**Background**

Haunted attractions and stage-prop builders need a bare pneumatic mechanism for a life-size animated character. They pad it, dress it in a robe and fit a head. Visitors then trigger it through the evening. Each one is built to order by a small firm, usually for a single customer, about 60 a year.

The maker is a general metalworking shop with sheet cutting, machining, bending, welding and painting. Outside suppliers offer castings, mouldings, plating, and pneumatic and transmission parts.

**Goals**

- Turn the body 180 degrees, lift both arms forward at least 60 degrees, and turn the head a quarter turn each way. The head must also rest facing forward.
- Reach top speeds of 120, 100 and 180 degrees a second respectively, without banging at the ends.
- Carry 0.2 kg of dressing at each arm's end and a 1 kg head.
- Let the customer leave either arm hanging still.
- Let the arms sink gently when air is lost.

**Constraints**

- Adult proportions: shoulders 1.25 to 1.55 m above the floor, overall height at most 1.85 m.
- Base at most 450 mm square, air lines apart. No bare part may reach beyond 700 mm from the turning axis.
- At most 30 kg undressed, and separable for shipping.
- It stands unaided while being dressed, and is fixed to the floor before air goes on.
- It survives a 60 N hand push on the head mount, or at an arm's end against its stop.
- Indoor use, out of visitors' reach. Everything visible is black.
- Heads have an upright bracket with four M10 holes, 68 mm across by 58 mm high.
- A separate valve board supplies dry air at 5.5 bar through 4 mm tubes, with room for flow controls. Its 12 V controller has four on/off outputs and one spare input, and cannot control position.

**Design reasoning**

## What the figure asks of its frame

The hand push governs the frame. With the head mount 1,638 mm up, 60 N puts 60 × 1.37 = 82 N m on a bearing plate 271 mm above the floor. The moving loads are smaller:

- **Arms up:** 2 × 9.81 × (0.2 × 0.52 + 0.34 × 0.25) = 3.7 N m, for dressing and rods.
- **Turn:** the dressed body has about 0.33 kg m². At 120 degrees a second (2.09 rad/s) it brings 0.33 × 2.09² / 2 = 0.72 J to the stop.
- **Head:** about 0.0054 kg m² brings 0.027 J at 180 degrees a second.

The board can only switch air, so each movement needs its own mechanical ends.

Until it is screwed down, the base alone would let the figure topple at 25 × 9.81 × 0.203 / 1.638 = 30 N on the head mount. Two dressing feet are therefore packed with it. Each is a 980 mm bar of the base's tube with two pairs of 3 mm tongues, which slide 150 mm into the open ends of the side rails, up to their shoulders. Every tipping edge then lies 490 mm from the axis. Counting 0.48 m, for play, it takes 25 × 9.81 × 0.48 / 1.638 = 72 N. A sideways push loads a pair of tongues most, with 219 × 274 / 441 = 136 MPa, against a yield of 235. The floor screws pass between the tongues, so the feet stay on until the base is fixed and then pull out. The model shows the figure at work, without them.

## Choosing how each movement is driven

| Choice | Option | Result |
| --- | --- | --- |
| Turn | Cylinder and crank | Dead centres lie 180 degrees apart, so a half turn always meets one |
| | **Twin-rack rotary table** | Constant lever, adjustable ends |
| Body support | On the table's platter | The hand puts about 60 × 1,600 / 40 = 2,400 N on small internal bearings |
| | **Separate spindle bearings** | The table carries torque only |
| Lift crank, 50.8 mm stroke | 40 mm | 86 degrees, but only 3.9 N m at the top |
| | **45 mm** | 70 degrees, 7.5 N m at the top |
| | 60 mm | 50 degrees, too little |
| Standing firm | 20 mm steel slab | 0.406² × 0.020 × 7,850 = 26 kg before the figure is added |
| | **Tube frame, screwed down** | Light enough to carry |

## Half a turn on one axis

The turn table has two 28 mm pistons on a 14 mm pitch radius. At 5.5 bar they give 2 × 0.55 × 616 × 14 = 9.5 N m, or 7.5 N m after friction. Stopping energy settles its size. Its shock absorbers make it good for 1.1 J, and their 8 mm stroke spreads braking over 33 degrees.

A jaw coupling joins it to a 22.2 mm spindle. The spider is rated 25.6 N m, 2.7 times the stall torque. Two flange bearings sit back to back on one plate, with centres 38 mm apart. The head push loads the upper one with 60 × 1,386 / 38 = 2,190 N and bends the spindle most at its welded spigot, to 75,500 / 780 = 97 MPa. The short span saves height and a second bearing plate, but bearing clearance will show more at the head.

One ring centres both housings through the upper plate, and a pilot centres the table below. Their seats are cut in line after welding, so weld distortion does not set the alignment.

The bridge legs are 237 mm high. Both coupling hubs can then slide back 15 mm while the table goes in, with 0.4 mm left under the lock collar.

## Shoulders that can lift one arm or two

Two 25.4 × 1.6 mm posts carry pillow blocks and a 12.7 mm shaft 1,404 mm up. Welded sleeves keep the M10 bolts from crushing the posts. A 27 mm bore cylinder pulls the crank. After a 15% friction allowance it gives 0.85 × 0.55 × 523 = 245 N. The least lever is 30.6 mm with the arms up, which gives 7.5 N m against 3.7.

Each arm is 10 mm bar welded to a socket with two M6 set screws. To keep an arm still, its socket moves to a fixed stud on the post.

A 60 N push at the arm's end acts 525 mm from the shaft, so it makes 31.5 N m. The rod sees 60 × 470 / 98 = 287 MPa below its gusset, and the shaft about 270 MPa at the crank's notch. Both are S355, which yields at 355 MPa. Two M5 set screws would hold only about 30 N m in the socket. By their thread sections, two M6 hold 30 × 20.1 / 14.2 = 42 N m.

The cylinder's rod is bright chrome. It works inside an 80 mm sleeve of thin black cloth, tied round the rod bush and the clevis. The model leaves the cloth out.

## A head that finds the middle

A smaller table, with 15 mm pistons, gives 1.0 N m after friction. Polyurethane buffers of 290 N/mm stop 0.027 J with √(2 × 290 × 27) = 125 N, less than the 139 N that the air puts on them anyway. The larger table must be rated for that energy too, or have shock absorbers. For "forward", a 5/3 valve pressurises both sides and the equal pistons balance. A reed switch tells the controller when to release the valve. It is placed to close about 10 degrees early, so the head must always approach from the +90 degree side.

## Materials and making at 60 a year

Dedicated tooling has no place at this volume. Flat profiles, stock sections and simple turning cover the frame.

| Pieces | Material | Process |
| --- | --- | --- |
| Rails, posts, sleeves, cross bar, cylinder stub | S235 tube | Sawn; drilled or bevelled as needed |
| Plates, legs, shelf, ribs, gussets, lugs, crank, tag, head plate | S235, 3 to 8 mm | Laser-cut; accurate holes finished later |
| Spindle, drive stub, discs, collars, sockets, pilot, centring ring | S235 | Turned; keyways milled, threads tapped |
| Shoulder shaft, fixed studs, neck rod | S355 bright bar | Sawn and faced; shaft flats milled |
| Arm rods | S355 bright bar | Bent |
| Hinge pins | Stainless 303 | Turned and grooved |
| Dressing feet | S235 tube and 3 mm plate | Sawn, laser-cut and welded |

Fits and running seats are masked from paint. The pilot, ring, hinge pins and absorber nuts are blackened, which adds nothing to their fits. As usually sold, the clevis, some fittings and the shock absorbers would stay bright. Clevis and fittings are ordered black, and black caps are pushed over the absorbers.

Bought parts are the two tables, cylinder and clevis, coupling and keys, bearing units, reed switch with its plug, air tubes, fittings, ties, tags, absorber caps, the cloth sleeve and standard fasteners.

## Four tubes across a turning joint

Four tubes and the switch lead run down the right post. They hang in a free bight behind the bridge, which takes up the half turn. The turn table's two tubes join them in the base. Black tags with raised letters mark the pairs, as coloured ones would show. The cylinder's flow controls are in its elbows, and the tables' are at the board. Exhaust is throttled during a dump too, so the arms should sink slowly.

## Assembly and service

1. Weld, finish the aligned holes and paint.
2. Press in the pilot, then fit the bearings, ring, spindle and lock collar.
3. Slide in the turn table with both hubs back, insert the spider, close the hubs and bolt the table down.
4. Slide in the dressing feet, then bolt the trunk to the spindle plate with four M8 bolts. This is also the shipping joint.
5. Fit the shaft and pin the cylinder. Only then lock the shaft in its bearings, because the cylinder sets its position.
6. Fit the head drive, arms and tubes. Anchor the base and pull out the feet, then set speeds, cushions and the centre switch.

The turn table comes out again without lifting the body.

## Check against the brief

| Target | Verdict |
| --- | --- |
| Turn 180, lift 60, head 90 degrees each way | Met: 180, 70 and 90 |
| Head rests forward | To be tested; the switch needs trimming |
| 120, 100 and 180 degrees a second | To be tested at the flow controls |
| No banging | Turn met on energy, 0.72 of 1.1 J; lift cushions and head buffers to be tested |
| Arm and head payloads | Arms met, 3.7 of 7.5 N m; head motion to be tested |
| Either arm still | Met, by moving it to its stud |
| Gentle sinking | To be tested |
| Shoulders 1.25 to 1.55 m; height 1.85 m | Met: 1.404 m and 1.676 m |
| Base 450 mm; reach 700 mm | Met: 406 mm and about 616 mm, once the dressing feet are off |
| 30 kg, separable | Separable; about 25 kg by estimate, 29 kg with the dressing feet; to be weighed with the larger head table |
| Stands unaided | Met by the sums with its feet on, 72 N against a 60 N push, and to be tested; without them a hand at the head can topple it, though it is estimated stable at 10 degrees, dressed with arms up |
| 60 N on head mount | Missed, and to be tested; the head table is overloaded, stalk stress is 137 MPa |
| 60 N at arm's end | Met by the sums, and to be tested; bars stay below yield, set screws hold 42 N m against 31.5 |
| Everything visible black | Missed by one part: the coupling spider is dark grey and shows between the jaws, so it must be had in black or covered. Bright parts are ordered black, blackened, painted or capped, and the cloth sleeve hides the cylinder rod |
| Head bracket; air and controller | Met: 11 mm holes on 68 × 58 mm; 4 mm tubes; four outputs and one input |

The head push makes 7.2 N m at the small table, about three times what catalogues allow such a table in running. Hold the stalk when pulling off a mask. There are no guards, so the figure depends on its distance from visitors.

## What must still change

The model that follows doesn't have these changes yet, and they hold up release.

- **Head table:** a larger size, allowed 7.2 N m, at some cost in weight and shelf space. The table has to be chosen, and the shelf, the stalk's length, the tubes and the centre switch worked out again around it.
- **Coupling spider:** a black one, still rated 25.6 N m, or a black cover round the jaws.

design.py (build123d, millimetres) builds the pieces and their assembly, and ends with product, the parts list, where each made piece names the folder of its shop programs. Its other words: bodies: what moves as one, the first standing still; joins: how the copies of a body hold; joints: a tree, each at 0 in the pose drawn; stops: copies that meet at the end of a range; loops: pins that close a linkage; couples: gears, screws, belts and cables; followers: pushed along until they touch; cables: drawn only; order: each copy with the way it comes from, and how far; show: about six seconds of the product at work; yearly: how many are made in a year; spec: the ratings, loads, sizes and flows of such a product; turn: leaves its place by turning; drives: what moves each axis; tools: tool points with their payload. Part 1 of 3:

FILE: design.py
"""Pneumatic character mechanism: a welded steel armature that turns half round, lifts its arms and turns its head."""

import math
from types import SimpleNamespace

from build123d import *


# Stock
TUBE = 25.4  # square tube
TUBE_WALL = 1.6
TUBE_R = 2.5
PLATE = 6
SHEET = 3
VENT = 3  # lets the air out of a tube that is welded shut
WELD_PLAY = 0.2  # of a round piece in the cut hole that it is welded into
LEAD_IN = 0.5
M5_CLEAR, M6_CLEAR, M8_CLEAR, M10_CLEAR = 5.5, 6.6, 9, 11

# Base
BASE = 406.4
FLOOR_HOLE = 8
RAIL_AT = (BASE - TUBE) / 2
BRIDGE_W = 101.6
LEG_H = 237
DECK_Z = TUBE + PLATE  # top of the lower plate
BRIDGE_Z = DECK_Z + LEG_H + PLATE  # top of the upper plate
TAG_L, TAG_W, TAG_R = 70, 22, 4
TAG_AT = (148, 37)

TURN = SimpleNamespace(
    length=170, width=92, height=55, cover=12, edge=2, slots=(23, 38), slot_w=5.5, slot_deep=4.6, channel=None,
    bore=28, bore_y=23, bore_z=26, end_gap=3, module=1, teeth=28, face=18, rack=72, seal_w=5, seal_h=3, seal_in=4, magnet=None,
    main=(60, 78, 10), main_z=42, foot=(15, 28, 7), foot_z=3.5, foot_register=22, hex=14, through=8,
    retainer=90, retainer_top=61, platter=88, platter_z=62, top=75, register=46, register_deep=5, circle=67, screw=8, efficiency=0.79,
    mount=110, mount_hole=10.5, counterbore=None, spare=(110, 57),
    port=9.73, port_pitch=0.907, port_deep=8, port_at=(36, 46.5), gallery=3, gallery_at=(28, 5), buffer=0,
    stop=20, stop_pitch=1.5, stop_out=37, stop_key=6, nut=26, nut_h=8, cover_screw=5, cover_screw_l=16, cover_screws=((39, 7), (18, 48)))
HEAD = SimpleNamespace(
    length=92, width=50, height=35, cover=9, edge=1, slots=(12, 25), slot_w=3.2, slot_deep=2.4, channel=4.2,
    bore=15, bore_y=12, bore_z=16, end_gap=1.5, module=0.8, teeth=18, face=9, rack=36.4, seal_w=2.6, seal_h=2, seal_in=1.8, magnet=(4, 2),
    main=(25, 37, 7), main_z=25, foot=(8, 16, 5), foot_z=1.5, foot_register=13, hex=8, through=4,
    retainer=46, retainer_top=36, platter=45, platter_z=36.5, top=44.5, register=20, register_deep=4, circle=32, screw=5, efficiency=0.7,
    mount=60, mount_hole=6.8, counterbore=(11, 6.5), spare=None,
    port=5, port_pitch=0.8, port_deep=6, port_at=(15, 29), gallery=2, gallery_at=(13, 4), buffer=4,
    stop=8, stop_pitch=1, stop_out=7, stop_key=4, nut=12, nut_h=5, cover_screw=3, cover_screw_l=12, cover_screws=((20.5, 4.5), (7.5, 30)))
ABSORBER_ROD, ABSORBER_STROKE, ABSORBER_GUIDE = 6, 8, 14  # the turn table's end stops are shock absorbers
ABSORBER_CAP_WALL = 1.5
BUFFER_D, BUFFER_STEM, BUFFER_ROOM = 7, 3, 9  # polyurethane, 90 Shore A, on each stop screw of the head table
MAGNET_SUNK = 0.5
SWITCH_D, SWITCH_L, SWITCH_NECK, SWITCH_SCREW = 4, 22, 3, 2.5  # reed switch in a rear channel of the head table
SWITCH_SCREW_X, SWITCH_LEAD_X, SWITCH_BACK = -8, 9, 3.5
SWITCH_X = 7.5  # past the middle of its channel, as the magnet closes it from afar; trimmed at assembly
SWITCH_LEAD, SWITCH_PLUG = 2.2, (9, 30)  # a twin lead, over both its cores, and its plug
GASKET = 0.5  # as the cover screws squeeze it
SQUEEZE = 0.18  # of the section of each lip seal and gasket
for t in (TURN, HEAD):
    t.pitch_r = t.module * t.teeth / 2
    t.travel = math.pi * t.pitch_r  # of each rack for half a turn
    t.half = t.length / 2 - t.cover  # half the barrel
    t.piston = 2 * (t.half - t.end_gap) - t.travel
    t.seal_x = t.piston / 2 - t.seal_in - t.seal_w / 2
    t.main_top = t.main_z + t.main[2]
    t.retainer_thread = t.main[1] + 4
    t.tapped = 2.5 * t.cover_screw  # depth of the cover screws' holes in the barrel
    t.stop_l = t.end_gap + t.cover + t.stop_out
    t.cover_thread = t.half + max(GASKET, t.buffer - t.end_gap + GASKET)  # where a stop's thread begins, from the middle

# Drive flange, jaw coupling L075 and spindle
SPINDLE_BORE = 22.225  # 7/8 in bore of bearings and coupling
SPINDLE_D = 22.2
SPIGOT_D, SPIGOT_HOLE = 19.95, 20  # where a shaft is welded into its disc or plate
PLATTER_Z = DECK_Z + TURN.top
PILOT, PILOT_PLAY = 3, 0.05  # of a disc in the H9 register of its platter
COUPLING_D, COUPLING_L, HUB_L = 44.5, 54, 20.6
JAW_ANGLE, JAW_ROOT, JAW_GAP = 42, 24, 0.8
COUPLING_Z = 150.5
STUB_L = COUPLING_Z + HUB_L - 0.5 - (PLATTER_Z + PLATE)  # above the drive disc
KEY_B, KEY_L, KEY_T1, KEY_T2 = 4.76, 15.9, 2.64, 2.25  # ANSI B17.1, 3/16 in square for a 7/8 in shaft
KEY_TOP = SPINDLE_D / 2 - KEY_T1 + KEY_B
KEY_AT = 8  # from the outer face of its hub
KEYWAY_L, HUB_KEYWAY = KEY_L + 0.2, KEY_B + 0.05  # a key is tapped into a closed keyway of its own width, and its hub slides over it
TABLE_PILOT, TABLE_PILOT_HOLE, TABLE_PILOT_PRESS = 2.5, 16, 0.05  # centres the turn table under the spindle
TABLE_LIFT = TABLE_PILOT + 0.2  # on its way in over the pilot
SPINDLE_Z = COUPLING_Z + COUPLING_L - HUB_L + TABLE_PILOT + 0.5  # the spider passes under it
HUB_LIFT = COUPLING_L - 2 * HUB_L - JAW_GAP + TABLE_PILOT + 0.5  # each hub slides back so far, and the spider passes between their jaws
SPINDLE_TOP = 380  # its shoulder, under the spindle plate
SPINDLE_SPIGOT_L = 6
THRUST_COLLAR_D, COLLAR_H, COLLAR_BORE = 38, 18, 22.25
LOCK_COLLAR_D, LOCK_COLLAR_H = 44, 12.7
SPINDLE_PLATE_T = 8
SPINDLE_GUSSET, GUSSET_TIP = 44, 4

# Flange bearing of the UCF205-14 pattern with a machined centring recess, bought
FLANGE_A, FLANGE_E, FLANGE_HOLE, FLANGE_G = 95, 70, 12, 14
FLANGE_HUB_D, FLANGE_HUB_H, FLANGE_MID, FLANGE_SEAT = 68, 27, 16, 52
FLANGE_OUTER_W, FLANGE_RING_D, FLANGE_RING_L, FLANGE_RING_SHORT = 17, 33.7, 34.1, 14.3
FLANGE_TOP = FLANGE_MID - FLANGE_RING_SHORT + FLANGE_RING_L
FLANGE_RECESS, FLANGE_RECESS_DEEP = 74.6, 3.2  # H8, true to the seat; the upper plate is bored to the same size
CENTRING_D, CENTRING_BORE, CENTRING_H = FLANGE_RECESS - PILOT_PLAY, 63.5, 12  # one ring through the plate into both recesses
GRUB, GRUB_END, GRUB_TURNS = 6, 4.8, (-120, 0)  # two grub screws in each inner ring

# Trunk
FOOT_L, FOOT_W = 254, 101.6
FOOT_HOLE_X, FOOT_HOLE_Y = (51, 115), 38
FOOT_BOLTS = [(s * x, y) for x, y in zip(FOOT_HOLE_X, (-FOOT_HOLE_Y, FOOT_HOLE_Y)) for s in (-1, 1)]
FOOT_HOLES = [(s * x, k * FOOT_HOLE_Y) for x in FOOT_HOLE_X for s in (-1, 1) for k in (-1, 1)]
FOOT_Z = SPINDLE_TOP + SPINDLE_PLATE_T + PLATE  # top of the foot plate
POST_X = 88.9
POST_L = 1073
POST_TOP = FOOT_Z + POST_L
SLEEVE_D, SLEEVE_WALL, SLEEVE_HOLE, SLEEVE_BEVEL = 19.05, 4, 19.25, TUBE_WALL  # 3/4 in tube that keeps the pillow block bolts from crushing the post
SHELF_L, SHELF_W = 120, 76
RIB_X, RIB_L, RIB_H = 55, 44, 22
STUD_L, STUD_Z = 88.9, 1422.5
CYLINDER_STUB_L, CYLINDER_STUB_TOP = 48, 1152
CYLINDER_STUB_WALL, CYLINDER_STUB_R = 3, 3.5  # heavier tube under the lugs

# Pillow block SBP201-8, bought
PILLOW_H, PILLOW_L, PILLOW_A, PILLOW_E, PILLOW_G = 30.2, 127, 31, 95, 12
PILLOW_SLOT, PILLOW_HUB_D, PILLOW_HUB_W, PILLOW_SEAT = (16, 12), 56, 20, 40
PILLOW_WAIST = (48, 23)  # the foot is narrower beside the hub
PILLOW_OUTER_W, PILLOW_RING_D, PILLOW_RING_L, PILLOW_RING_SHORT = 12, 25, 24, 6
SHAFT_BORE = 12.72

# Shoulder shaft and arms
SHAFT_D, SHAFT_L = 12.7, 390
SHAFT_Y, SHAFT_Z = -TUBE / 2 - PILLOW_H, 1404
FLAT_DEEP, FLAT_L = 0.8, 32  # seats for the sockets' set screws
SOCKET_D, SOCKET_L, SOCKET_BORE, SOCKET_X = 23, 38, 13, 158.5  # the bore still slides on after welding
SOCKET_SCREW, SOCKET_SCREW_L, SOCKET_SCREWS = 6, 6, (8, 26)  # places from its mouth
ARM_D, UPPER_ARM, FOREARM, ELBOW_R = 10, 273, 282, 60
ARM_LEAN, ELBOW_ANGLE, ELBOW_SPLAY = 2, 30, 4  # the arms are a mirrored pair
ARM_GUSSET_H, ARM_GUSSET_T = 46, 5
CRANK_X, CRANK_R, CRANK_UP = 43, 45, 15  # radius and rise of the crank
CRANK_BOSS, CRANK_EYE = 13, 7.5
CRANK_SEAT = PLATE + WELD_PLAY  # a notch in the plane of the flats, which places and clocks the crank; under the weld
CRANK_DROP = FLAT_DEEP + 0.1  # the crank slides on so far off centre, and then drops into the notch

# Round air cylinder of the crimped inch series with its rod clevis, bought: 1-1/16 in bore, 2 in stroke, 5/16-24 rod,
# 1/8 NPT ports
CYL_BORE, CYL_D, CYL_ROD, STROKE = 27, 28.4, 7.94, 50.8
ROD_PITCH = 25.4 / 24
CYL_REAR, CYL_BARREL, CYL_FRONT = 9.5, (26, 112), 130
CYL_SPIGOT, CYL_PORTS, CYL_FLATS = 7, (17.5, 121), (25.4, 8)
CYL_NOSE, CYL_BUSH = (17, 3), (13, 10)
TANG_W, TANG_R = 9.5, 7
BUMPER, BUMPER_D, CUP_W, CUP_ROOT = 1, 18, 4, 20
PISTON_L = CYL_BARREL[1] - CYL_BARREL[0] - 2 * CYL_SPIGOT - STROKE - 2 * BUMPER
SPEAR_D, SPEAR_L, CUSHION_BORE, CUSHION_DEEP, CUSHION_SEAL = 11, 14, 12, 17.5, (15, 2.5)
NEEDLE, NEEDLE_L, NEEDLE_IN, BYPASS, BYPASS_R = 3, 3, 12, 1.5, 10
CLEVIS_W, CLEVIS_L, CLEVIS_SLOT, CLEVIS_DEEP, CLEVIS_THREAD = 12.7, 30.2, 6.4, 15, 12
PIVOT_Y, PIVOT_Z = SHAFT_Y, 1182  # plumb under the shaft
LUG_GAP, LUG_FOOT, LUG_EYE = 11, TUBE - 2 * CYLINDER_STUB_R, 8
LUG_BACK = 14
PIN_HOLE, PIN_D, PIN_GROOVE, PIN_GROOVE_W, PIN_END = 6.35, 6.3, 4, 0.75, 1.5
PIVOT_GRIP, CLEVIS_GRIP = LUG_GAP + 2 * SHEET + 0.8, CLEVIS_W + 0.4
CRANK_PIN_Y = SHAFT_Y + CRANK_R * math.cos(math.radians(CRANK_UP))
CRANK_PIN_Z = SHAFT_Z + CRANK_R * math.sin(math.radians(CRANK_UP))
CYL_OUT = math.hypot(CRANK_PIN_Y - PIVOT_Y, CRANK_PIN_Z - PIVOT_Z)  # pin to pin, rod out
CYL_LEAN = math.degrees(math.atan2(CRANK_PIN_Y - PIVOT_Y, CRANK_PIN_Z - PIVOT_Z))
PISTON_Z = CYL_BARREL[1] - CYL_SPIGOT - BUMPER - PISTON_L

# Head
HEAD_Y = -38
SHELF_Z = POST_TOP + PLATE
NECK_Z = SHELF_Z + HEAD.top
NECK_D, NECK_L, NECK_HOLE = 8, 133, 8.1  # its length above the neck disc
HEAD_PLATE, HEAD_PLATE_R, HEAD_PLATE_Z = (86, 76), 5, 1638
HEAD_HOLES, HEAD_HOLE = (68, 58), 11

# Air tubes and push-in fittings, bought
AIR_TUBE, AIR_PITCH = 4, 4.4
ELBOW_BODY, ELBOW_REACH, FITTING_COLLAR, TUBE_INSERT, ORIFICE = 10.5, 18.5, 2.2, 15, 2.6
G_PORT = SimpleNamespace(d=9.73, pitch=0.907, length=6, hex=13, hex_h=5)  # G1/8, sealed on the flat cover
NPT_PORT = SimpleNamespace(d=10.29, pitch=0.941, length=8.5, hex=11.1, hex_h=5, rise=18)  # 1/8 NPT, sealed in its coated taper thread
NPT_DEEP, NPT_PROUD = 7, 2.5  # its hexagon stands clear of the cap
THROTTLE, THROTTLE_SUNK = 4, 0.3  # recessed needle in each elbow of the cylinder
M5_PORT = SimpleNamespace(d=5, pitch=0.8, length=4, hex=8, hex_h=4, rise=19)
STRAIGHT_D, STRAIGHT_L = 9.8, 15.5
TIE_W, TIE_T, TIE_Z = 3.6, 1.2, (1106, 889, 651)
BUNDLE_TIE_W, BUNDLE_TIE_T = 2.5, 1
TAG_SLEEVE = (8, 14)

# Standard fasteners: across flats and height of head; across flats, hexagon and whole height of lock nut; washer
HEX_HEAD = {8: (13, 5.3), 10: (16, 6.4)}
LOCK_NUT = {6: (10, 5.2, 7), 10: (16, 8.4, 11.4)}
CAP_HEAD = {3: (5.5, 2.5), 5: (8.5, 4), 6: (10, 5), 8: (13, 6)}
WASHER = {8: (8.4, 16, 1.6), 10: (10.5, 18, 1.6)}
WIDE_WASHER = (11, 25.4, 2)
BUTTON_HEAD = (9.5, 2.75, 3)
JAM_NUT = (12.7, 4.8)
CLIP_D, CLIP_T = 9, 0.7

UP = (Align.CENTER, Align.CENTER, Align.MIN)
DOWN = (Align.CENTER, Align.CENTER, Align.MAX)
CUT = Mode.SUBTRACT


# ---------------------------------------------------------------- features that many pieces share

def round_bar(d, z0, z1, mode=Mode.ADD):
    """A cylinder on the z axis of the piece that is being built."""
    with Locations((0, 0, z0)):
        Cylinder(d / 2, z1 - z0, align=UP, mode=mode)


def bar_between(d, a, b, mode=Mode.ADD):
    """A cylinder from point a to point b of the piece that is being built."""
    way = Vector(b) - Vector(a)
    with Locations(Plane(origin=a, z_dir=way)):
        Cylinder(d / 2, way.length, align=UP, mode=mode)


def end_edges(part, *ends):
    """The round edges at the lowest (0) or highest (-1) end of a piece."""
    levels = part.edges().filter_by(GeomType.CIRCLE).group_by(Axis.Z)
    return [edge for end in ends for edge in levels[end]]


def hexagon(across, z0, z1):
    """A hexagon prism with both ends turned to a 30 degree chamfer."""
    flat, corner = across / 2, across / math.sqrt(3)
    drop = (corner - flat) * math.tan(math.radians(30))
    with BuildPart() as prism:
        with BuildSketch(Plane.XY.offset(z0)):
            RegularPolygon(corner, 6)
        extrude(amount=z1 - z0)
        with BuildSketch(Plane.XZ):
            Polygon((0, z0), (flat - 0.05, z0), (corner + 0.05, z0 + drop), (corner + 0.05, z1 - drop), (flat - 0.05, z1), (0, z1), align=None)
        revolve(axis=Axis.Z, mode=Mode.INTERSECT)
    return prism.part


def key_socket(across, z, depth):
    """Sinks a hexagon socket into the piece that is being built."""
    with BuildSketch(Plane.XY.offset(z)) as socket:
        RegularPolygon(across / 2, 6, major_radius=False)
    extrude(socket.sketch, amount=-depth, mode=CUT)


def ring(inner, outer, height, edge=0):
    with BuildPart() as part:
        round_bar(outer, 0, height)
        round_bar(inner, 0, height, CUT)
        if edge:
            chamfer(end_edges(part, 0, -1), edge)
    return part.part


def square_tube(length, holes=(), wall=TUBE_WALL, corner=TUBE_R):
    """A length of square tube along z. holes: (z, diameter, walls); they enter from -y."""
    with BuildPart() as tube:
        with BuildSketch():
            RectangleRounded(TUBE, TUBE, corner)
            RectangleRounded(TUBE - 2 * wall, TUBE - 2 * wall, corner - wall, mode=CUT)
        extrude(amount=length)
        for z, d, walls in holes:
            bar_between(d, (0, -TUBE, z), (0, TUBE if walls == 2 else 0, z), CUT)
    return tube.part


def flat_plate(length, width, thickness, holes=(), corner=0):
    """A rectangular plate on z = 0. holes: (diameter, places)."""
    with BuildPart() as plate:
        with BuildSketch():
            RectangleRounded(length, width, corner) if corner else Rectangle(length, width)
            for d, places in holes:
                with Locations(*places):
                    Circle(d / 2, mode=CUT)
        extrude(amount=thickness)
    return plate.part


def gusset(length, height):
    """A corner plate with its square corner at the origin and both tips cut back."""
    with BuildPart() as plate:
        with BuildSketch():
            Polygon((0, 0), (length, 0), (length, GUSSET_TIP), (GUSSET_TIP, height), (0, height), align=None)
        extrude(amount=SHEET)
    return plate.part


def corners(x, y):
    return [(i * x / 2, k * y / 2) for i in (-1, 1) for k in (-1, 1)]


def on_circle(d):
    return [(d / 2, 0), (0, d / 2), (-d / 2, 0), (0, -d / 2)]


# ---------------------------------------------------------------- base

SIDE_RAIL_HOLES = [(BASE / 2 + s * RAIL_AT, FLOOR_HOLE, 2) for s in (-1, 1)]
CROSS_RAIL_L = BASE - 2 * TUBE
CROSS_RAIL_HOLES = [(CROSS_RAIL_L / 2, VENT, 1)]


def make_side_rail():
    return square_tube(BASE, SIDE_RAIL_HOLES)


def make_cross_rail():
    return square_tube(CROSS_RAIL_L, CROSS_RAIL_HOLES)


def make_lower_plate():
    return flat_plate(BASE, BRIDGE_W, PLATE, [(M10_CLEAR, [(s * TURN.mount / 2, 0) for s in (-1, 1)]), (TABLE_PILOT_HOLE, [(0, 0)])])


def make_bridge_leg():
    return flat_plate(BRIDGE_W, LEG_H, PLATE)


def upper_plate(bore):
    return flat_plate(BASE, BRIDGE_W, PLATE, [(M10_CLEAR, corners(FLANGE_E, FLANGE_E)), (bore, [(0, 0)])])


def make_upper_plate():
    return upper_plate(FLANGE_RECESS)


def make_centring_ring():
    with BuildPart() as centring:
        round_bar(CENTRING_D, 0, CENTRING_H)
        chamfer(end_edges(centring, 0, -1), LEAD_IN)
        round_bar(CENTRING_BORE, 0, CENTRING_H, CUT)
    return centring.part


TABLE_PILOT_D, TABLE_PILOT_SHANK = TURN.foot_register - PILOT_PLAY, TABLE_PILOT_HOLE + TABLE_PILOT_PRESS


def make_table_pilot():
    """Its shank is pressed into the lower plate, and its head enters the H9 register under the turn table."""
    with BuildPart() as pilot:
        round_bar(TABLE_PILOT_D, 0, TABLE_PILOT)
        round_bar(TABLE_PILOT_SHANK, -PLATE, 0)
        chamfer(end_edges(pilot, 0, -1), LEAD_IN)
    return pilot.part


def make_name_tag():
    return flat_plate(TAG_L, TAG_W, SHEET, corner=TAG_R)


# ---------------------------------------------------------------- drive flange and spindle

def platter_disc(t, clearance, bore):
    """A disc that is screwed to the platter of a rotary table and piloted in its register, bored for the shaft that is welded into it."""
    with BuildPart() as disc:
        round_bar(t.platter, 0, PLATE)
        round_bar(t.register - PILOT_PLAY, -PILOT, 0)
        chamfer(end_edges(disc, 0, -1), LEAD_IN)
        round_bar(bore, -PILOT, PLATE, CUT)
        with Locations((0, 0, PLATE)):
            with PolarLocations(t.circle / 2, 4):
                Hole(clearance / 2)
    return disc.part


STUB_KEY_Z = COUPLING_Z + KEY_AT - (PLATTER_Z + PLATE)
SPINDLE_KEY_Z = COUPLING_Z + COUPLING_L - KEY_AT - SPINDLE_Z


def keyway(z):
    """Cuts a closed keyway about z on the +x side."""
    with BuildSketch(Plane.YZ.offset(SPINDLE_D / 2 - KEY_T1)) as slot:
        with Locations((0, z)):
            SlotOverall(KEYWAY_L, KEY_B, rotation=90)
    extrude(slot.sketch, amount=KEY_B, mode=CUT)


def make_drive_disc():
    return platter_disc(TURN, M8_CLEAR, SPIGOT_HOLE)


def make_drive_stub():
    with BuildPart() as stub:
        round_bar(SPINDLE_D, 0, STUB_L)
        round_bar(SPIGOT_D, -PLATE - PILOT, 0)
        chamfer(end_edges(stub, 0, -1), LEAD_IN)
        keyway(STUB_KEY_Z)
    return stub.part


SPINDLE_L = SPINDLE_TOP - SPINDLE_Z


def make_spindle():
    with BuildPart() as spindle:
        round_bar(SPINDLE_D, 0, SPINDLE_L)
        round_bar(SPIGOT_D, SPINDLE_L, SPINDLE_L + SPINDLE_SPIGOT_L)
        chamfer(end_edges(spindle, 0, -1), LEAD_IN)
        keyway(SPINDLE_KEY_Z)
    return spindle.part


def make_thrust_collar():
    return ring(COLLAR_BORE, THRUST_COLLAR_D, COLLAR_H, LEAD_IN)


LOCK_SCREW = 6


def make_lock_collar():
    with BuildPart() as collar:
        add(ring(COLLAR_BORE, LOCK_COLLAR_D, LOCK_COLLAR_H, LEAD_IN))
        bar_between(LOCK_SCREW, (0, 0, LOCK_COLLAR_H / 2), (LOCK_COLLAR_D, 0, LOCK_COLLAR_H / 2), CUT)  # M6
    return collar.part


FOOT_BOLT = 8


def make_spindle_plate():
    # Tapped M8 under all eight holes of the foot plate
    return flat_plate(FOOT_L, FOOT_W, SPINDLE_PLATE_T, [(FOOT_BOLT, FOOT_HOLES), (SPIGOT_HOLE + WELD_PLAY, [(0, 0)])])


def make_spindle_gusset():
    return gusset(SPINDLE_GUSSET, SPINDLE_GUSSET)


# ---------------------------------------------------------------- trunk

POST_HOLES = [(SHAFT_Z - FOOT_Z + s * PILLOW_E / 2, SLEEVE_HOLE, 2) for s in (-1, 1)]
CROSS_BAR_L = 2 * POST_X - TUBE
CROSS_BAR_HOLES = [(CROSS_BAR_L / 2, VENT, 1)]
SHELF_Y = (TUBE - SHELF_W) / 2
SHELF_HOLES = [(s * HEAD.mount / 2, HEAD_Y - SHELF_Y) for s in (-1, 1)]


def make_foot_plate():
    return flat_plate(FOOT_L, FOOT_W, PLATE, [(M8_CLEAR, FOOT_HOLES)])


def make_post():
    return square_tube(POST_L, POST_HOLES)


def make_post_sleeve():
    with BuildPart() as sleeve:
        round_bar(SLEEVE_D, 0, TUBE)
        chamfer(end_edges(sleeve, 0, -1), SLEEVE_BEVEL)  # takes the weld, which is dressed flush
        round_bar(SLEEVE_D - 2 * SLEEVE_WALL, 0, TUBE, CUT)
    return sleeve.part


def make_cross_bar():
    return square_tube(CROSS_BAR_L, CROSS_BAR_HOLES)


def make_head_shelf():
    return flat_plate(SHELF_L, SHELF_W, PLATE, [(M6_CLEAR, SHELF_HOLES)])


def make_shelf_rib():
    return gusset(RIB_L, RIB_H)


def make_fixed_stud():
    with BuildPart() as stud:
        round_bar(SHAFT_D, 0, STUD_L)
        chamfer(end_edges(stud, -1), LEAD_IN)
    return stud.part


def make_cylinder_stub():
    return square_tube(CYLINDER_STUB_L, wall=CYLINDER_STUB_WALL, corner=CYLINDER_STUB_R)


LUG_HOLE_AT = (PIVOT_Y, PIVOT_Z - CYLINDER_STUB_TOP)


def make_cylinder_lug():
    eye = Vector(LUG_HOLE_AT)

    def flank_end(heel, side):
        """Where the flank that starts at heel runs into the eye."""
        reach = heel - eye
        return eye + reach.normalized().rotate(Axis.Z, side * math.degrees(math.acos(LUG_EYE / reach.length))) * LUG_EYE

    front, back = Vector(-LUG_FOOT / 2, 0), Vector(LUG_FOOT / 2, LUG_BACK)
    with BuildPart() as lug:
        with BuildSketch():
            with BuildLine():
                Polyline(flank_end(front, -1), front, (LUG_FOOT / 2, 0), back, flank_end(back, 1))
                ThreePointArc(flank_end(back, 1), eye - Vector(LUG_EYE, 0), flank_end(front, -1))
            make_face()
            with Locations(eye):
                Circle(PIN_HOLE / 2, mode=CUT)
        extrude(amount=SHEET)
    return lug.part


# ---------------------------------------------------------------- shoulder and arms

FLAT_FROM = SOCKET_X + sum(SOCKET_SCREWS) / 2 - FLAT_L / 2


def make_shoulder_shaft():
    with BuildPart() as shaft:
        round_bar(SHAFT_D, -SHAFT_L / 2, SHAFT_L / 2)
        chamfer(end_edges(shaft, 0, -1), LEAD_IN)
        with Locations(*[(0, -SHAFT_D / 2, s * (FLAT_FROM + FLAT_L / 2)) for s in (-1, 1)]):
            Box(SHAFT_D, 2 * FLAT_DEEP, FLAT_L, mode=CUT)
        with Locations((0, -SHAFT_D / 2, CRANK_X)):
            Box(SHAFT_D, 2 * FLAT_DEEP, CRANK_SEAT, mode=CUT)
    return shaft.part


def make_crank():
    side = math.acos((CRANK_BOSS - CRANK_EYE) / CRANK_R)  # where the flanks leave boss and eye
    c, s = math.cos(side), math.sin(side)
    with BuildPart() as crank:
        with BuildSketch():
            with BuildLine():
                boss = ThreePointArc((CRANK_BOSS * c, CRANK_BOSS * s), (-CRANK_BOSS, 0), (CRANK_BOSS * c, -CRANK_BOSS * s))
                eye = ThreePointArc((CRANK_R + CRANK_EYE * c, -CRANK_EYE * s), (CRANK_R + CRANK_EYE, 0), (CRANK_R + CRANK_EYE * c, CRANK_EYE * s))
                Line(boss @ 1, eye @ 0)
                Line(eye @ 1, boss @ 0)
            make_face()
            with BuildSketch(mode=Mode.PRIVATE) as eyelet:  # an oblong hole with a flat, which sits in the shaft's notch
                with Locations((CRANK_DROP / 2, 0)):
                    SlotCenterToCenter(CRANK_DROP, SHAFT_D + WELD_PLAY)
                with Locations((FLAT_DEEP - SHAFT_D / 2, 0)):
                    Rectangle(SHAFT_D, SHAFT_D, align=(Align.MAX, Align.CENTER), mode=CUT)
            add(eyelet.sketch, rotation=-CRANK_UP, mode=CUT)
            with Locations((CRANK_R, 0)):
                Circle(PIN_HOLE / 2, mode=CUT)
        extrude(amount=PLATE)
    return crank.part


def make_arm_socket():
    with BuildPart() as socket:
        add(ring(SOCKET_BORE, SOCKET_D, SOCKET_L, LEAD_IN))
        for z in SOCKET_SCREWS:
            bar_between(SOCKET_SCREW, (0, 0, z), (0, -SOCKET_D, z), CUT)  # M6
    return socket.part


ELBOW_TANGENT = ELBOW_R * math.tan(math.radians(ELBOW_ANGLE / 2))
ARM_TIP = (0, -FOREARM * math.sin(math.radians(ELBOW_ANGLE)), -UPPER_ARM - FOREARM * math.cos(math.radians(ELBOW_ANGLE)))


def make_arm_rod():
    with BuildPart() as rod:
        with BuildLine():
            FilletPolyline((0, 0, 0), (0, 0, -UPPER_ARM), ARM_TIP, radius=ELBOW_R)
        with BuildSketch():
            Circle(ARM_D / 2)
        sweep()
        chamfer(rod.faces().filter_by(GeomType.PLANE).edges(), LEAD_IN)
    return rod.part


def make_arm_gusset():
    """Its corner lies between socket and rod."""
    lean = math.tan(math.radians(ARM_LEAN))
    length = SOCKET_L + SOCKET_D * lean
    foot = -ARM_GUSSET_H * lean
    with BuildPart() as plate:
        with BuildSketch():
            Polygon((0, 0), (length, 0), (length, GUSSET_TIP), (foot + GUSSET_TIP / 2, ARM_GUSSET_H), (foot, ARM_GUSSET_H), align=None)
        extrude(amount=ARM_GUSSET_T)
    return plate.part


def grooved_pin(grip):
    """A pin along z about its middle, with a groove for a DIN 6799 clip at each end of the grip."""
    half = grip / 2 + PIN_GROOVE_W + PIN_END
    with BuildPart() as pin:
        round_bar(PIN_D, -half, half)
        chamfer(end_edges(pin, 0, -1), LEAD_IN)
        with Locations((0, 0, grip / 2), (0, 0, -grip / 2 - PIN_GROOVE_W)):
            add(ring(PIN_GROOVE, 2 * PIN_D, PIN_GROOVE_W), mode=CUT)
    return pin.part


def make_pivot_pin():
    return grooved_pin(PIVOT_GRIP)


def make_clevis_pin():
    return grooved_pin(CLEVIS_GRIP)


# ---------------------------------------------------------------- head stalk

def make_neck_disc():
    return platter_disc(HEAD, M5_CLEAR, NECK_HOLE)


def make_neck_rod():
    with BuildPart() as rod:
        round_bar(NECK_D, -PLATE - PILOT, NECK_L)
        chamfer(end_edges(rod, 0, -1), LEAD_IN)
    return rod.part


def make_head_plate():
    return flat_plate(*HEAD_PLATE, SHEET, [(HEAD_HOLE, corners(*HEAD_HOLES))], HEAD_PLATE_R)


# ---------------------------------------------------------------- bought: twin-rack rotary tables

def both_sides(y, z):
    return [(y, z), (-y, z)]


def cover_screw_places(t):
    return [place for y, z in t.cover_screws for place in both_sides(y, z)]


def table_section(t, x):
    """The extruded outline at x, with its sensor slots and the holes of the cover screws."""
    with BuildSketch(Plane.YZ.offset(x)) as outline:
        with Locations((0, t.height / 2)):
            Rectangle(t.width, t.height)
        chamfer(outline.vertices(), t.edge)
        with Locations(*[place for z in t.slots for place in both_sides(t.width / 2, z)]):
            SlotOverall(2 * t.slot_deep, t.slot_w, mode=CUT)
        if t.channel:
            with Locations(*[place for z in t.slots for place in both_sides(t.width / 2 - t.slot_deep, z)]):
                Circle(t.channel / 2, mode=CUT)
        with Locations(*cover_screw_places(t)):
            Circle(t.cover_screw / 2, mode=CUT)
    return outline.sketch


def table_barrel(t):
    with BuildPart() as barrel:
        extrude(table_section(t, -t.half), amount=2 * t.half)
        for y, z in cover_screw_places(t):  # their holes are blind
            bar_between(t.cover_screw, (t.tapped - t.half, y, z), (t.half - t.tapped, y, z))
        for d, place in ((t.bore, (t.bore_y, t.bore_z)), (t.gallery, t.gallery_at)):
            for y, z in both_sides(*place):
                bar_between(d, (-t.half, y, z), (t.half, y, z), CUT)
        round_bar(t.foot_register, 0, t.foot_z, CUT)
        round_bar(t.foot[1], t.foot_z, t.foot_z + t.foot[2], CUT)
        round_bar(2 * (t.pitch_r + t.module) + 1, t.foot_z + t.foot[2], t.main_z, CUT)
        round_bar(t.main[1] - 5, t.main_z - 0.5, t.main_z, CUT)
        round_bar(t.main[1], t.main_z, t.height, CUT)
        round_bar(t.retainer_thread, t.main_top, t.height, CUT)
        with Locations(*[(s * t.mount / 2, 0, t.height) for s in (-1, 1)]):
            CounterBoreHole(t.mount_hole / 2, t.counterbore[0] / 2, t.counterbore[1]) if t.counterbore else Hole(t.mount_hole / 2)
        if t.spare:
            with Locations(*[(x, y, t.height) for x, y in corners(*t.spare)]):
                Hole(t.screw / 2, t.screw)
    return barrel.part


def table_gasket(t):
    """At its free thickness, about x = 0."""
    with BuildPart() as gasket:
        extrude(table_section(t, 0), amount=GASKET / (1 - SQUEEZE) / 2, both=True)
        for d, place in ((t.bore, (t.bore_y, t.bore_z)), (t.gallery, t.gallery_at)):
            for y, z in both_sides(*place):
                bar_between(d, (-GASKET, y, z), (GASKET, y, z), CUT)
    return gasket.part


def sink_cover_screws(t, x, way):
    for y, z in cover_screw_places(t):
        bar_between(CAP_HEAD[t.cover_screw][0] + 0.5, (x, y, z), (x + way * t.cover_screw, y, z), CUT)


def table_port_cover(t):
    """Each port feeds the near chamber of its own bore and, through a gallery, the far chamber of the other."""
    outer, inner = -t.length / 2, -t.half - GASKET
    with BuildPart() as cover:
        extrude(table_section(t, outer), amount=inner - outer)
        sink_cover_screws(t, outer, 1)
        for s in (-1, 1):
            port, bore, gallery = [(s * y, z) for y, z in (t.port_at, (t.bore_y, t.bore_z), t.gallery_at)]
            bar_between(t.port, (outer, *port), (outer + t.port_deep, *port), CUT)
            bar_between(t.stop, (outer, *bore), (inner, *bore), CUT)
            if t.buffer:
                bar_between(BUFFER_ROOM, (-t.cover_thread, *bore), (inner, *bore), CUT)
            for place in (port, gallery):
                bar_between(t.gallery, (inner, *place), (inner, *bore), CUT)  # a groove in the inner face
                bar_between(t.gallery + 0.2, (inner - t.cover + t.port_deep, *place), (inner, *place), CUT)
    return cover.part


def table_end_cover(t):
    """Two drillings cross in it, each from a gallery to the opposite bore."""
    outer, inner = t.length / 2, t.half + GASKET
    with BuildPart() as cover:
        extrude(table_section(t, inner), amount=outer - inner)
        sink_cover_screws(t, outer, -1)
        for s, share in ((-1, 0.25), (1, 0.65)):
            x = inner + share * (outer - inner)
            ends = (s * t.gallery_at[0], t.gallery_at[1]), (-s * t.bore_y, t.bore_z)
            bar_between(t.gallery - 0.4, (x, *ends[0]), (x, *ends[1]), CUT)
            for place in ends:
                bar_between(t.gallery, (inner, *place), (x + t.gallery / 2, *place), CUT)
    return cover.part


def table_rack_piston(t):
    """A piston along x with a seal groove at each end and rack teeth on its +y side."""
    pitch_line, pitch, flank = t.bore_y - t.pitch_r, math.pi * t.module, math.tan(math.radians(20))
    with BuildPart() as piston:
        bar_between(t.bore - 0.1, (-t.piston / 2, 0, 0), (t.piston / 2, 0, 0))
        chamfer(piston.edges().filter_by(GeomType.CIRCLE), LEAD_IN)
        with Locations(*[Pos(s * t.seal_x - t.seal_w / 2, 0, 0) * Rot(0, 90, 0) for s in (-1, 1)]):
            add(ring(t.bore - 2 * t.seal_h, t.bore + 2, t.seal_w), mode=CUT)
        with BuildSketch():
            with Locations((0, pitch_line + t.module + t.bore / 2)):
                Rectangle(t.rack, t.bore)
            root, tip = pitch / 4 + 0.04 - 1.25 * t.module * flank, pitch / 4 + 0.04 + t.module * flank
            with Locations((0, pitch_line)):
                with GridLocations(pitch, 0, 2 * int(t.rack / 2 / pitch - 0.5) + 1, 1):
                    Polygon((-root, -1.25 * t.module), (root, -1.25 * t.module), (tip, t.module), (-tip, t.module), align=None)
        extrude(amount=t.bore, both=True, mode=CUT)
        if t.magnet:
            bar_between(t.magnet[0], (0, -t.bore / 2, 0), (0, MAGNET_SUNK + t.magnet[1] - t.bore / 2, 0), CUT)
    return piston.part


def cup_seal(inner, outer, width):
    """A lip ring about z, on z = 0, with its open side up. Both lips flare beyond the room between inner and outer."""
    a, b = inner / 2, outer / 2
    lip, flare = (b - a) / 4, (b - a) * SQUEEZE / (1 - SQUEEZE) / 2
    with BuildPart() as seal:
        with BuildSketch(Plane.XZ):
            Polygon((a, 0), (b - lip / 4, 0), (b + flare, 0.6 * width), (b + flare, width), (b - lip, width), ((a + b) / 2, 0.7 * width),
                    (a + lip, width), (a - flare, width), (a - flare, 0.6 * width), align=None)
        revolve(axis=Axis.Z)
    return seal.part


def involute_teeth(module, teeth, z):
    """The outline of a 20 degree spur gear at height z, with a tooth on +y."""
    pitch_r = module * teeth / 2
    base_r, root_r, tip_r = pitch_r * math.cos(math.radians(20)), pitch_r - 1.25 * module, pitch_r + module

    def involute(r):
        roll = math.acos(min(base_r / r, 1))
        return math.tan(roll) - roll

    def point(r, tooth, side):
        angle = math.pi / 2 + 2 * math.pi * tooth / teeth + side * (math.pi / 2 / teeth + involute(pitch_r) - involute(r))
        return r * math.cos(angle), r * math.sin(angle)

    with BuildSketch(Plane.XY.offset(z)) as gear:
        with BuildLine():
            for k in range(teeth):
                for side in (-1, 1):
                    Line(point(root_r, k, side), point(base_r, k, side))
                    ThreePointArc(*[point(r, k, side) for r in (base_r, pitch_r, tip_r)])
                Line(point(tip_r, k, -1), point(tip_r, k, 1))
                Line(point(root_r, k, 1), point(root_r, k + 1, -1))
        make_face()
    return gear.sketch


def table_pinion(t):
    with BuildPart() as pinion:
        round_bar(t.foot[0], t.foot_z, t.foot_z + t.foot[2])
        round_bar(t.foot[0] + 2.5, t.foot_z + t.foot[2], t.main_z)
        extrude(involute_teeth(t.module, t.teeth, t.bore_z - t.face / 2), amount=t.face)
        with BuildSketch(Plane.XY.offset(t.main_z)):
            RegularPolygon(t.hex / 2, 6, major_radius=False)  # drives the platter
        extrude(amount=t.main[2])
        round_bar(t.through, 0, t.top, CUT)
    return pinion.part


def table_platter(t):
    with BuildPart() as platter:
        round_bar(t.platter, t.platter_z, t.top)
        chamfer(end_edges(platter, 0, -1), LEAD_IN)
        round_bar(t.main[0] + 3, t.main_top, t.platter_z)
        round_bar(t.main[0], t.main_z, t.main_top)
        key_socket(t.hex, t.main_top, t.main[2])
        round_bar(t.through, 0, t.top, CUT)
        round_bar(t.register, t.top - t.register_deep, t.top, CUT)
        with Locations((0, 0, t.top)):
            with PolarLocations(t.circle / 2, 4):
                Hole(t.screw / 2, t.top - t.platter_z)
    return platter.part


def table_retainer(t):
    """Screws into the barrel and holds the main bearing down."""
    with BuildPart() as retainer:
        round_bar(t.retainer, t.height, t.retainer_top)
        chamfer(end_edges(retainer, -1), 0.4)
        round_bar(t.retainer_thread, t.main_top, t.height)
        round_bar(t.main[1] - 4, t.main_top, t.retainer_top, CUT)
    return retainer.part


def bearing_ring(size, outer):
    """The inner or outer ring of a ball bearing (bore, outside, width)."""
    # Balls, cage and shields are one solid with the outer ring
    bore, outside, width = size
    split_d = bore + 0.32 * (outside - bore)
    return ring(split_d + 0.1, outside, width, 0.3) if outer else ring(bore, split_d, width)


def table_stop(t, bore, deep):
    """The threaded body of an end stop, along z from where a piston stops, bored for its rod or buffer."""
    with BuildPart() as stop:
        round_bar(t.stop, t.buffer, t.stop_l)
        chamfer(end_edges(stop, 0, -1), t.stop / 20)
        key_socket(t.stop_key, t.stop_l, t.stop_key)
        round_bar(bore, t.buffer, t.buffer + deep, CUT)
    return stop.part


def make_turn_table_absorber_body():
    # Its oil, orifices and return spring are left out
    return table_stop(TURN, ABSORBER_ROD + 0.06, ABSORBER_STROKE + ABSORBER_GUIDE + 1)


def make_turn_table_absorber_rod():
    with BuildPart() as rod:
        round_bar(ABSORBER_ROD, 0, ABSORBER_STROKE + ABSORBER_GUIDE)
        chamfer(end_edges(rod, 0), LEAD_IN)
    return rod.part


def make_absorber_cap():
    """Pushed over the bright thread of a shock absorber, down to its nut."""
    depth = TURN.stop_out - TURN.nut_h
    with BuildPart() as cap:
        round_bar(TURN.stop + 2 * ABSORBER_CAP_WALL, 0, depth + ABSORBER_CAP_WALL)
        round_bar(TURN.stop, 0, depth, CUT)
    return cap.part


def make_head_table_stop_screw():
    return table_stop(HEAD, BUFFER_STEM, BUFFER_STEM)


def make_head_table_stop_buffer():
    with BuildPart() as buffer:
        round_bar(BUFFER_D, 0, HEAD.buffer)
        fillet(end_edges(buffer, 0), LEAD_IN)
        round_bar(BUFFER_STEM, HEAD.buffer, HEAD.buffer + BUFFER_STEM)
    return buffer.part


def make_head_table_magnet():
    with BuildPart() as magnet:
        round_bar(HEAD.magnet[0], 0, HEAD.magnet[1])
    return magnet.part


def make_centre_switch():
    """Along x, with its back toward +y in the mouth of its channel; its screw spreads it against the channel's lips."""
    with BuildPart() as switch:
        bar_between(SWITCH_D, (-SWITCH_L / 2, 0, 0), (SWITCH_L / 2, 0, 0))
        Box(SWITCH_L, SWITCH_BACK, SWITCH_NECK, align=(Align.CENTER, Align.MIN, Align.CENTER))
        bar_between(SWITCH_SCREW, (SWITCH_SCREW_X, -SWITCH_D, 0), (SWITCH_SCREW_X, SWITCH_BACK, 0), CUT)
        bar_between(SWITCH_LEAD, (SWITCH_LEAD_X, 0, 0), (SWITCH_LEAD_X, SWITCH_BACK, 0), CUT)
    return switch.part


def make_centre_switch_screw():
    return set_screw(SWITCH_SCREW, SWITCH_BACK + HEAD.channel / 2)


def make_switch_plug():
    """An M8 plug along z, from the end at which its lead goes in."""
    d, length = SWITCH_PLUG
    with BuildPart() as plug:
        Cone(SWITCH_D / 2, d / 2, length / 3, align=UP)
        round_bar(d, length / 3, length)
        round_bar(SWITCH_LEAD, 0, 0.6 * length, CUT)
        round_bar(d - 3, 0.8 * length, length, CUT)
    return plug.part


def plain_nut(d, across, height):
    with BuildPart() as nut:
        add(hexagon(across, 0, height))
        round_bar(d, 0, height, CUT)
    return nut.part


def make_turn_table_barrel(): return table_barrel(TURN)
def make_turn_table_gasket(): return table_gasket(TURN)
def make_turn_table_port_cover(): return table_port_cover(TURN)
def make_turn_table_end_cover(): return table_end_cover(TURN)
def make_turn_table_cover_screw(): return cap_screw(TURN.cover_screw, TURN.cover_screw_l)
def make_turn_table_rack_piston(): return table_rack_piston(TURN)
def make_turn_table_piston_seal(): return cup_seal(TURN.bore - 2 * TURN.seal_h, TURN.bore, TURN.seal_w)
def make_turn_table_pinion(): return table_pinion(TURN)
def make_turn_table_platter(): return table_platter(TURN)
def make_turn_table_retainer(): return table_retainer(TURN)
def make_turn_table_main_outer_ring(): return bearing_ring(TURN.main, True)
def make_turn_table_main_inner_ring(): return bearing_ring(TURN.main, False)
def make_turn_table_foot_outer_ring(): return bearing_ring(TURN.foot, True)
def make_turn_table_foot_inner_ring(): return bearing_ring(TURN.foot, False)
def make_turn_table_stop_nut(): return plain_nut(TURN.stop, TURN.nut, TURN.nut_h)


def make_head_table_barrel(): return table_barrel(HEAD)
def make_head_table_gasket(): return table_gasket(HEAD)
def make_head_table_port_cover(): return table_port_cover(HEAD)
def make_head_table_end_cover(): return table_end_cover(HEAD)
def make_head_table_cover_screw(): return cap_screw(HEAD.cover_screw, HEAD.cover_screw_l)
def make_head_table_rack_piston(): return table_rack_piston(HEAD)
def make_head_table_piston_seal(): return cup_seal(HEAD.bore - 2 * HEAD.seal_h, HEAD.bore, HEAD.seal_w)
def make_head_table_pinion(): return table_pinion(HEAD)
def make_head_table_platter(): return table_platter(HEAD)
def make_head_table_retainer(): return table_retainer(HEAD)
def make_head_table_main_outer_ring(): return bearing_ring(HEAD.main, True)
def make_head_table_main_inner_ring(): return bearing_ring(HEAD.main, False)
def make_head_table_foot_outer_ring(): return bearing_ring(HEAD.foot, True)
def make_head_table_foot_inner_ring(): return bearing_ring(HEAD.foot, False)
def make_head_table_stop_nut(): return plain_nut(HEAD.stop, HEAD.nut, HEAD.nut_h)


# ---------------------------------------------------------------- bought: jaw coupling and key

def sectors(angle, inner, z, middles):
    """Ring sectors of the coupling's diameter at height z."""
    reach = COUPLING_D * math.tan(math.radians(angle / 2))
    with BuildSketch(Plane.XY.offset(z)) as sketch:
        with Locations(*[Rot(0, 0, middle) for middle in middles]):
            Polygon((0, 0), (COUPLING_D, -reach), (COUPLING_D, reach), align=None)
        Circle(inner / 2, mode=CUT)
        Circle(COUPLING_D / 2, mode=Mode.INTERSECT)
    return sketch.sketch


JAW_ZONE = COUPLING_L - 2 * HUB_L


def make_coupling_hub():
    with BuildPart() as hub:
        add(ring(SPINDLE_BORE, COUPLING_D, HUB_L, LEAD_IN))
        extrude(sectors(JAW_ANGLE, JAW_ROOT, HUB_L - LEAD_IN, (30, 150, 270)), amount=LEAD_IN + JAW_ZONE - JAW_GAP)
        Box(SPINDLE_D / 2 + KEY_T2, HUB_KEYWAY, HUB_L + JAW_ZONE, align=(Align.MIN, Align.CENTER, Align.MIN), mode=CUT)  # broached right through
        bar_between(GRUB, (0, 0, HUB_L / 2), (COUPLING_D, 0, HUB_L / 2), CUT)  # set screw over the key
    return hub.part


def make_coupling_spider():
    with BuildPart() as spider:
        extrude(sectors(60 - JAW_ANGLE, JAW_ROOT - 2, 0, range(0, 360, 60)), amount=JAW_ZONE)
        round_bar(JAW_ROOT - 0.5, 0, JAW_ZONE)
    return spider.part


def make_key():
    with BuildPart() as key:
        with BuildSketch():
            SlotOverall(KEY_L, KEY_B)
        extrude(amount=KEY_B)
        chamfer(key.faces().filter_by(Axis.Z).edges(), 0.3)
    return key.part


# ---------------------------------------------------------------- bought: mounted ball bearings

def grease_nipple(root, way, reach):
    """Adds a nipple to the housing that is being built; it stands out from reach along way."""
    root, way = Vector(root), Vector(way).normalized()
    bar_between(7, root + way * (reach - 4), root + way * (reach + 3))
    bar_between(4, root + way * (reach + 3), root + way * (reach + 6))
    with Locations(Plane(origin=root + way * (reach + 7), z_dir=way)):
        Sphere(3)


def insert_outer_ring(seat, width, inner):
    """The outer ring of a bearing insert, about its middle."""
    # Balls, cage and seals are one solid with it
    with BuildPart() as outer:
        Sphere(seat / 2)
        Cylinder(seat, width, mode=Mode.INTERSECT)
        round_bar(inner + 0.1, -width, width, CUT)
        with Locations((0, 0, -width / 2), (0, 0, width / 2)):
            Cylinder(0.2 * inner + 0.3 * seat, 2.4, mode=CUT)  # the seals lie a little deep
    return outer.part


def insert_inner_ring(bore, outside, length, short):
    """The inner ring of a bearing insert, about the middle of its race, with two M6 holes at its long end."""
    with BuildPart() as inner:
        with Locations((0, 0, -short)):
            add(ring(bore, outside, length, LEAD_IN))
        for turn in GRUB_TURNS:
            middle = Vector(0, 0, length - short - GRUB_END)
            bar_between(GRUB, middle, middle + Vector(outside, 0).rotate(Axis.Z, turn), CUT)
    return inner.part


def make_flange_bearing_housing():
    with BuildPart() as housing:
        with BuildSketch():
            RectangleRounded(FLANGE_A, FLANGE_A, (FLANGE_A - FLANGE_E) / 2)
        extrude(amount=FLANGE_G - 2)
        fillet(housing.edges().group_by(Axis.Z)[-1], 1.5)
        with BuildSketch(Plane.XY.offset(FLANGE_G / 2)):  # ribs out to the bolt pads
            for turn in (45, -45):
                SlotCenterToCenter(FLANGE_E * math.sqrt(2), FLANGE_A - FLANGE_E - 4, rotation=turn)
        extrude(amount=FLANGE_G / 2)
        with Locations((0, 0, FLANGE_G - 2)):
            Cone(FLANGE_HUB_D / 2, FLANGE_HUB_D / 2 - 1.5, FLANGE_HUB_H - FLANGE_G + 2, align=UP)
        fillet(housing.edges().group_by(Axis.Z)[-1], 2)
        grease_nipple((0, 0, FLANGE_HUB_H - 7), (-1, 0, 0), FLANGE_HUB_D / 2)
        with Locations((0, 0, FLANGE_MID)):
            Sphere(FLANGE_SEAT / 2 + 0.02, mode=CUT)  # the insert swivels in this seat
        round_bar(FLANGE_SEAT - 3, 0, FLANGE_HUB_H, CUT)
        round_bar(FLANGE_RECESS, 0, FLANGE_RECESS_DEEP, CUT)
        round_bar(CENTRING_BORE, 0, FLANGE_G / 2 - 1, CUT)  # the back is hollow
        with GridLocations(FLANGE_E, FLANGE_E, 2, 2):
            Hole(FLANGE_HOLE / 2)
    return housing.part

def make_flange_bearing_outer_ring():
    return insert_outer_ring(FLANGE_SEAT, FLANGE_OUTER_W, FLANGE_RING_D)


def make_flange_bearing_inner_ring():
    return insert_inner_ring(SPINDLE_BORE, FLANGE_RING_D, FLANGE_RING_L, FLANGE_RING_SHORT)


def make_pillow_block_housing():
    """The foot stands on z = 0 and the shaft runs along y."""
    hub = PILLOW_HUB_D / 2
    with BuildPart() as housing:
        with BuildSketch():
            RectangleRounded(PILLOW_L, PILLOW_A, 4)
        extrude(amount=PILLOW_G - 2)
        fillet(housing.edges().group_by(Axis.Z)[-1], 1.5)
        with BuildSketch():  # raised pads under the washers
            RectangleRounded(PILLOW_L - 4, PILLOW_A - 5, 8)
        extrude(amount=PILLOW_G)
        with BuildSketch():
            with GridLocations(0, PILLOW_WAIST[1] + PILLOW_A, 1, 2):
                RectangleRounded(PILLOW_WAIST[0], PILLOW_A, 3)
        extrude(amount=PILLOW_G, mode=CUT)
        with BuildSketch(Plane.XZ):
            with Locations((0, PILLOW_H)):
                Circle(hub)
            Polygon((-1.1 * hub, 1), (1.1 * hub, 1), (hub, PILLOW_H), (-hub, PILLOW_H), align=None)
        extrude(amount=PILLOW_HUB_W / 2, both=True)
        grease_nipple((0, 0, PILLOW_H), (1, 0, 1), hub)
        with Locations(Location((0, 0, PILLOW_H), (90, 0, 0))):
            Sphere(PILLOW_SEAT / 2 + 0.02, mode=CUT)  # the insert swivels in this seat
            Cylinder(PILLOW_SEAT / 2 - 1, PILLOW_HUB_W, mode=CUT)
        Box(1.7 * hub, PILLOW_A - 14, PILLOW_G, mode=CUT)  # hollow below
        with BuildSketch():
            with GridLocations(PILLOW_E, 0, 2, 1):
                SlotOverall(*PILLOW_SLOT)
        extrude(amount=PILLOW_G, mode=CUT)
    return housing.part


def make_pillow_block_outer_ring():
    return insert_outer_ring(PILLOW_SEAT, PILLOW_OUTER_W, PILLOW_RING_D)


def make_pillow_block_inner_ring():
    return insert_inner_ring(SHAFT_BORE, PILLOW_RING_D, PILLOW_RING_L, PILLOW_RING_SHORT)


# ---------------------------------------------------------------- bought: air cylinder, along z from its pivot, rod out

CHAMBER = (CYL_BARREL[0] + CYL_SPIGOT, CYL_BARREL[1] - CYL_SPIGOT)
CAP_RING_Z = (CHAMBER[0] - 2.5, CHAMBER[1] + 2.5)
CAP_RING = 1.5
ROD_SEAL = (13, 4)
BUSH_Z = CYL_FRONT - 2
ROD_END = CYL_OUT - CLEVIS_L + CLEVIS_THREAD
PORT_FLOOR = CYL_D / 2 - NPT_DEEP
CAP_FACES = (CHAMBER[0], -1), (CHAMBER[1], 1)  # the face of each cap, and the way into the cap
NEEDLE_Z = [z + way * NEEDLE_IN for z, way in CAP_FACES]


def cap_features(end):
    """Cuts a 1/8 NPT port toward -x, an O-ring groove and an air cushion into the rear (0) or front (1) cap that is being built.
    Once the piston's spear has entered the cushion seal, the air leaves only past the needle."""
    (face, way), port_z, needle_z = CAP_FACES[end], CYL_PORTS[end], NEEDLE_Z[end]
    bar_between(NPT_PORT.d, (-CYL_D, 0, port_z), (-PORT_FLOOR, 0, port_z), CUT)
    bar_between(ORIFICE, (-CYL_D, 0, port_z), (0, 0, port_z), CUT)
    with Locations((0, 0, CAP_RING_Z[end] - 1)):
        add(ring(CYL_BORE - 1.6 * CAP_RING, CYL_D, 2), mode=CUT)
    bar_between(CUSHION_BORE, (0, 0, face), (0, 0, face + way * CUSHION_DEEP), CUT)
    bar_between(CUSHION_SEAL[0], (0, 0, face + way), (0, 0, face + way * (1 + CUSHION_SEAL[1])), CUT)
    bar_between(BYPASS, (0, BYPASS_R, face), (0, BYPASS_R, needle_z), CUT)
    bar_between(NEEDLE, (0, CYL_D, needle_z), (0, BYPASS_R - BYPASS, needle_z), CUT)
    bar_between(BYPASS, (0, BYPASS_R, needle_z), (0, 0, needle_z), CUT)


def make_cylinder_barrel():
    with BuildPart() as barrel:
        round_bar(CYL_D, *CYL_BARREL)
        chamfer(end_edges(barrel, 0, -1), 0.5)  # rolled into the caps
        round_bar(CYL_BORE, *CYL_BARREL, CUT)
    return barrel.part


def make_cylinder_rear_cap():
    with BuildPart() as cap:
        round_bar(CYL_D, CYL_REAR, CYL_BARREL[0])
        chamfer(end_edges(cap, 0, -1), 0.7)
        round_bar(CYL_BORE, CYL_BARREL[0], CHAMBER[0])
        Box(TANG_W, 2 * TANG_R, CYL_REAR, align=UP)
        bar_between(2 * TANG_R, (-TANG_W / 2, 0, 0), (TANG_W / 2, 0, 0))
        bar_between(PIN_HOLE, (-TANG_W, 0, 0), (TANG_W, 0, 0), CUT)
        cap_features(0)
    return cap.part


def make_cylinder_front_cap():
    with BuildPart() as cap:
        round_bar(CYL_D, CYL_BARREL[1], CYL_FRONT)
        chamfer(end_edges(cap, 0, -1), 0.7)
        round_bar(CYL_BORE, CHAMBER[1], CYL_BARREL[1])
        round_bar(CYL_NOSE[0], CYL_FRONT, CYL_FRONT + CYL_NOSE[1])
        with Locations(*[(0, s * CYL_FLATS[0], CYL_FRONT) for s in (-1, 1)]):  # spanner flats
            Box(CYL_D, CYL_FLATS[0], CYL_FLATS[1], align=DOWN, mode=CUT)
        round_bar(CYL_ROD + 0.6, CHAMBER[1], CYL_FRONT, CUT)
        round_bar(ROD_SEAL[0], BUSH_Z - 1, CYL_FRONT + CYL_NOSE[1], CUT)
        cap_features(1)
    return cap.part


BUSH_FROM = BUSH_Z - 1 + ROD_SEAL[1]


def make_cylinder_rod_bush():
    return ring(CYL_ROD + 0.06, CYL_BUSH[0], CYL_FRONT + CYL_NOSE[1] + CYL_BUSH[1] - BUSH_FROM, 0.4)


def make_cylinder_rod_seal():
    return cup_seal(CYL_ROD, *ROD_SEAL)


def make_cylinder_cap_ring():
    """The O-ring of an end cap, as it is squeezed in its groove."""
    with BuildPart() as seal:
        with BuildSketch(Plane.XZ):
            with Locations((CYL_BORE / 2 - 0.4 * CAP_RING, 0)):
                SlotOverall(1.2 * CAP_RING, 0.8 * CAP_RING, rotation=90)
        revolve(axis=Axis.Z)
    return seal.part


def make_cylinder_piston():
    with BuildPart() as piston:
        round_bar(SPEAR_D, -SPEAR_L, PISTON_L + SPEAR_L)
        chamfer(end_edges(piston, 0, -1), 1)
        add(ring(CYL_ROD, CYL_BORE - 0.1, PISTON_L, LEAD_IN))
        round_bar(CYL_ROD, -SPEAR_L, PISTON_L + SPEAR_L, CUT)
        with Locations((0, 0, 2), (0, 0, PISTON_L - 2 - CUP_W)):
            add(ring(CUP_ROOT, CYL_D, CUP_W), mode=CUT)
    return piston.part


def make_cylinder_cup_seal():
    return cup_seal(CUP_ROOT, CYL_BORE, CUP_W)


def make_cylinder_bumper():
    return ring(SPEAR_D, BUMPER_D, BUMPER)


def make_cylinder_cushion_seal():
    return cup_seal(SPEAR_D, *CUSHION_SEAL)


def needle_screw(d, length, point):
    """A slotted screw below z = 0 that ends in a needle."""
    with BuildPart() as screw:
        round_bar(d, -length, 0)
        Box(d, d / 5, d / 2, mode=CUT)
        with Locations((0, 0, -length)):
            Cone(d / 10, d / 5, point, align=DOWN)
    return screw.part


def make_cylinder_cushion_needle():
    # The seal that also keeps it from turning is left out
    return needle_screw(NEEDLE, NEEDLE_L, NEEDLE_L)


def make_cylinder_rod():
    with BuildPart() as rod:
        round_bar(CYL_ROD, PISTON_Z - SPEAR_L, ROD_END)
        chamfer(end_edges(rod, -1), 0.6)
    return rod.part
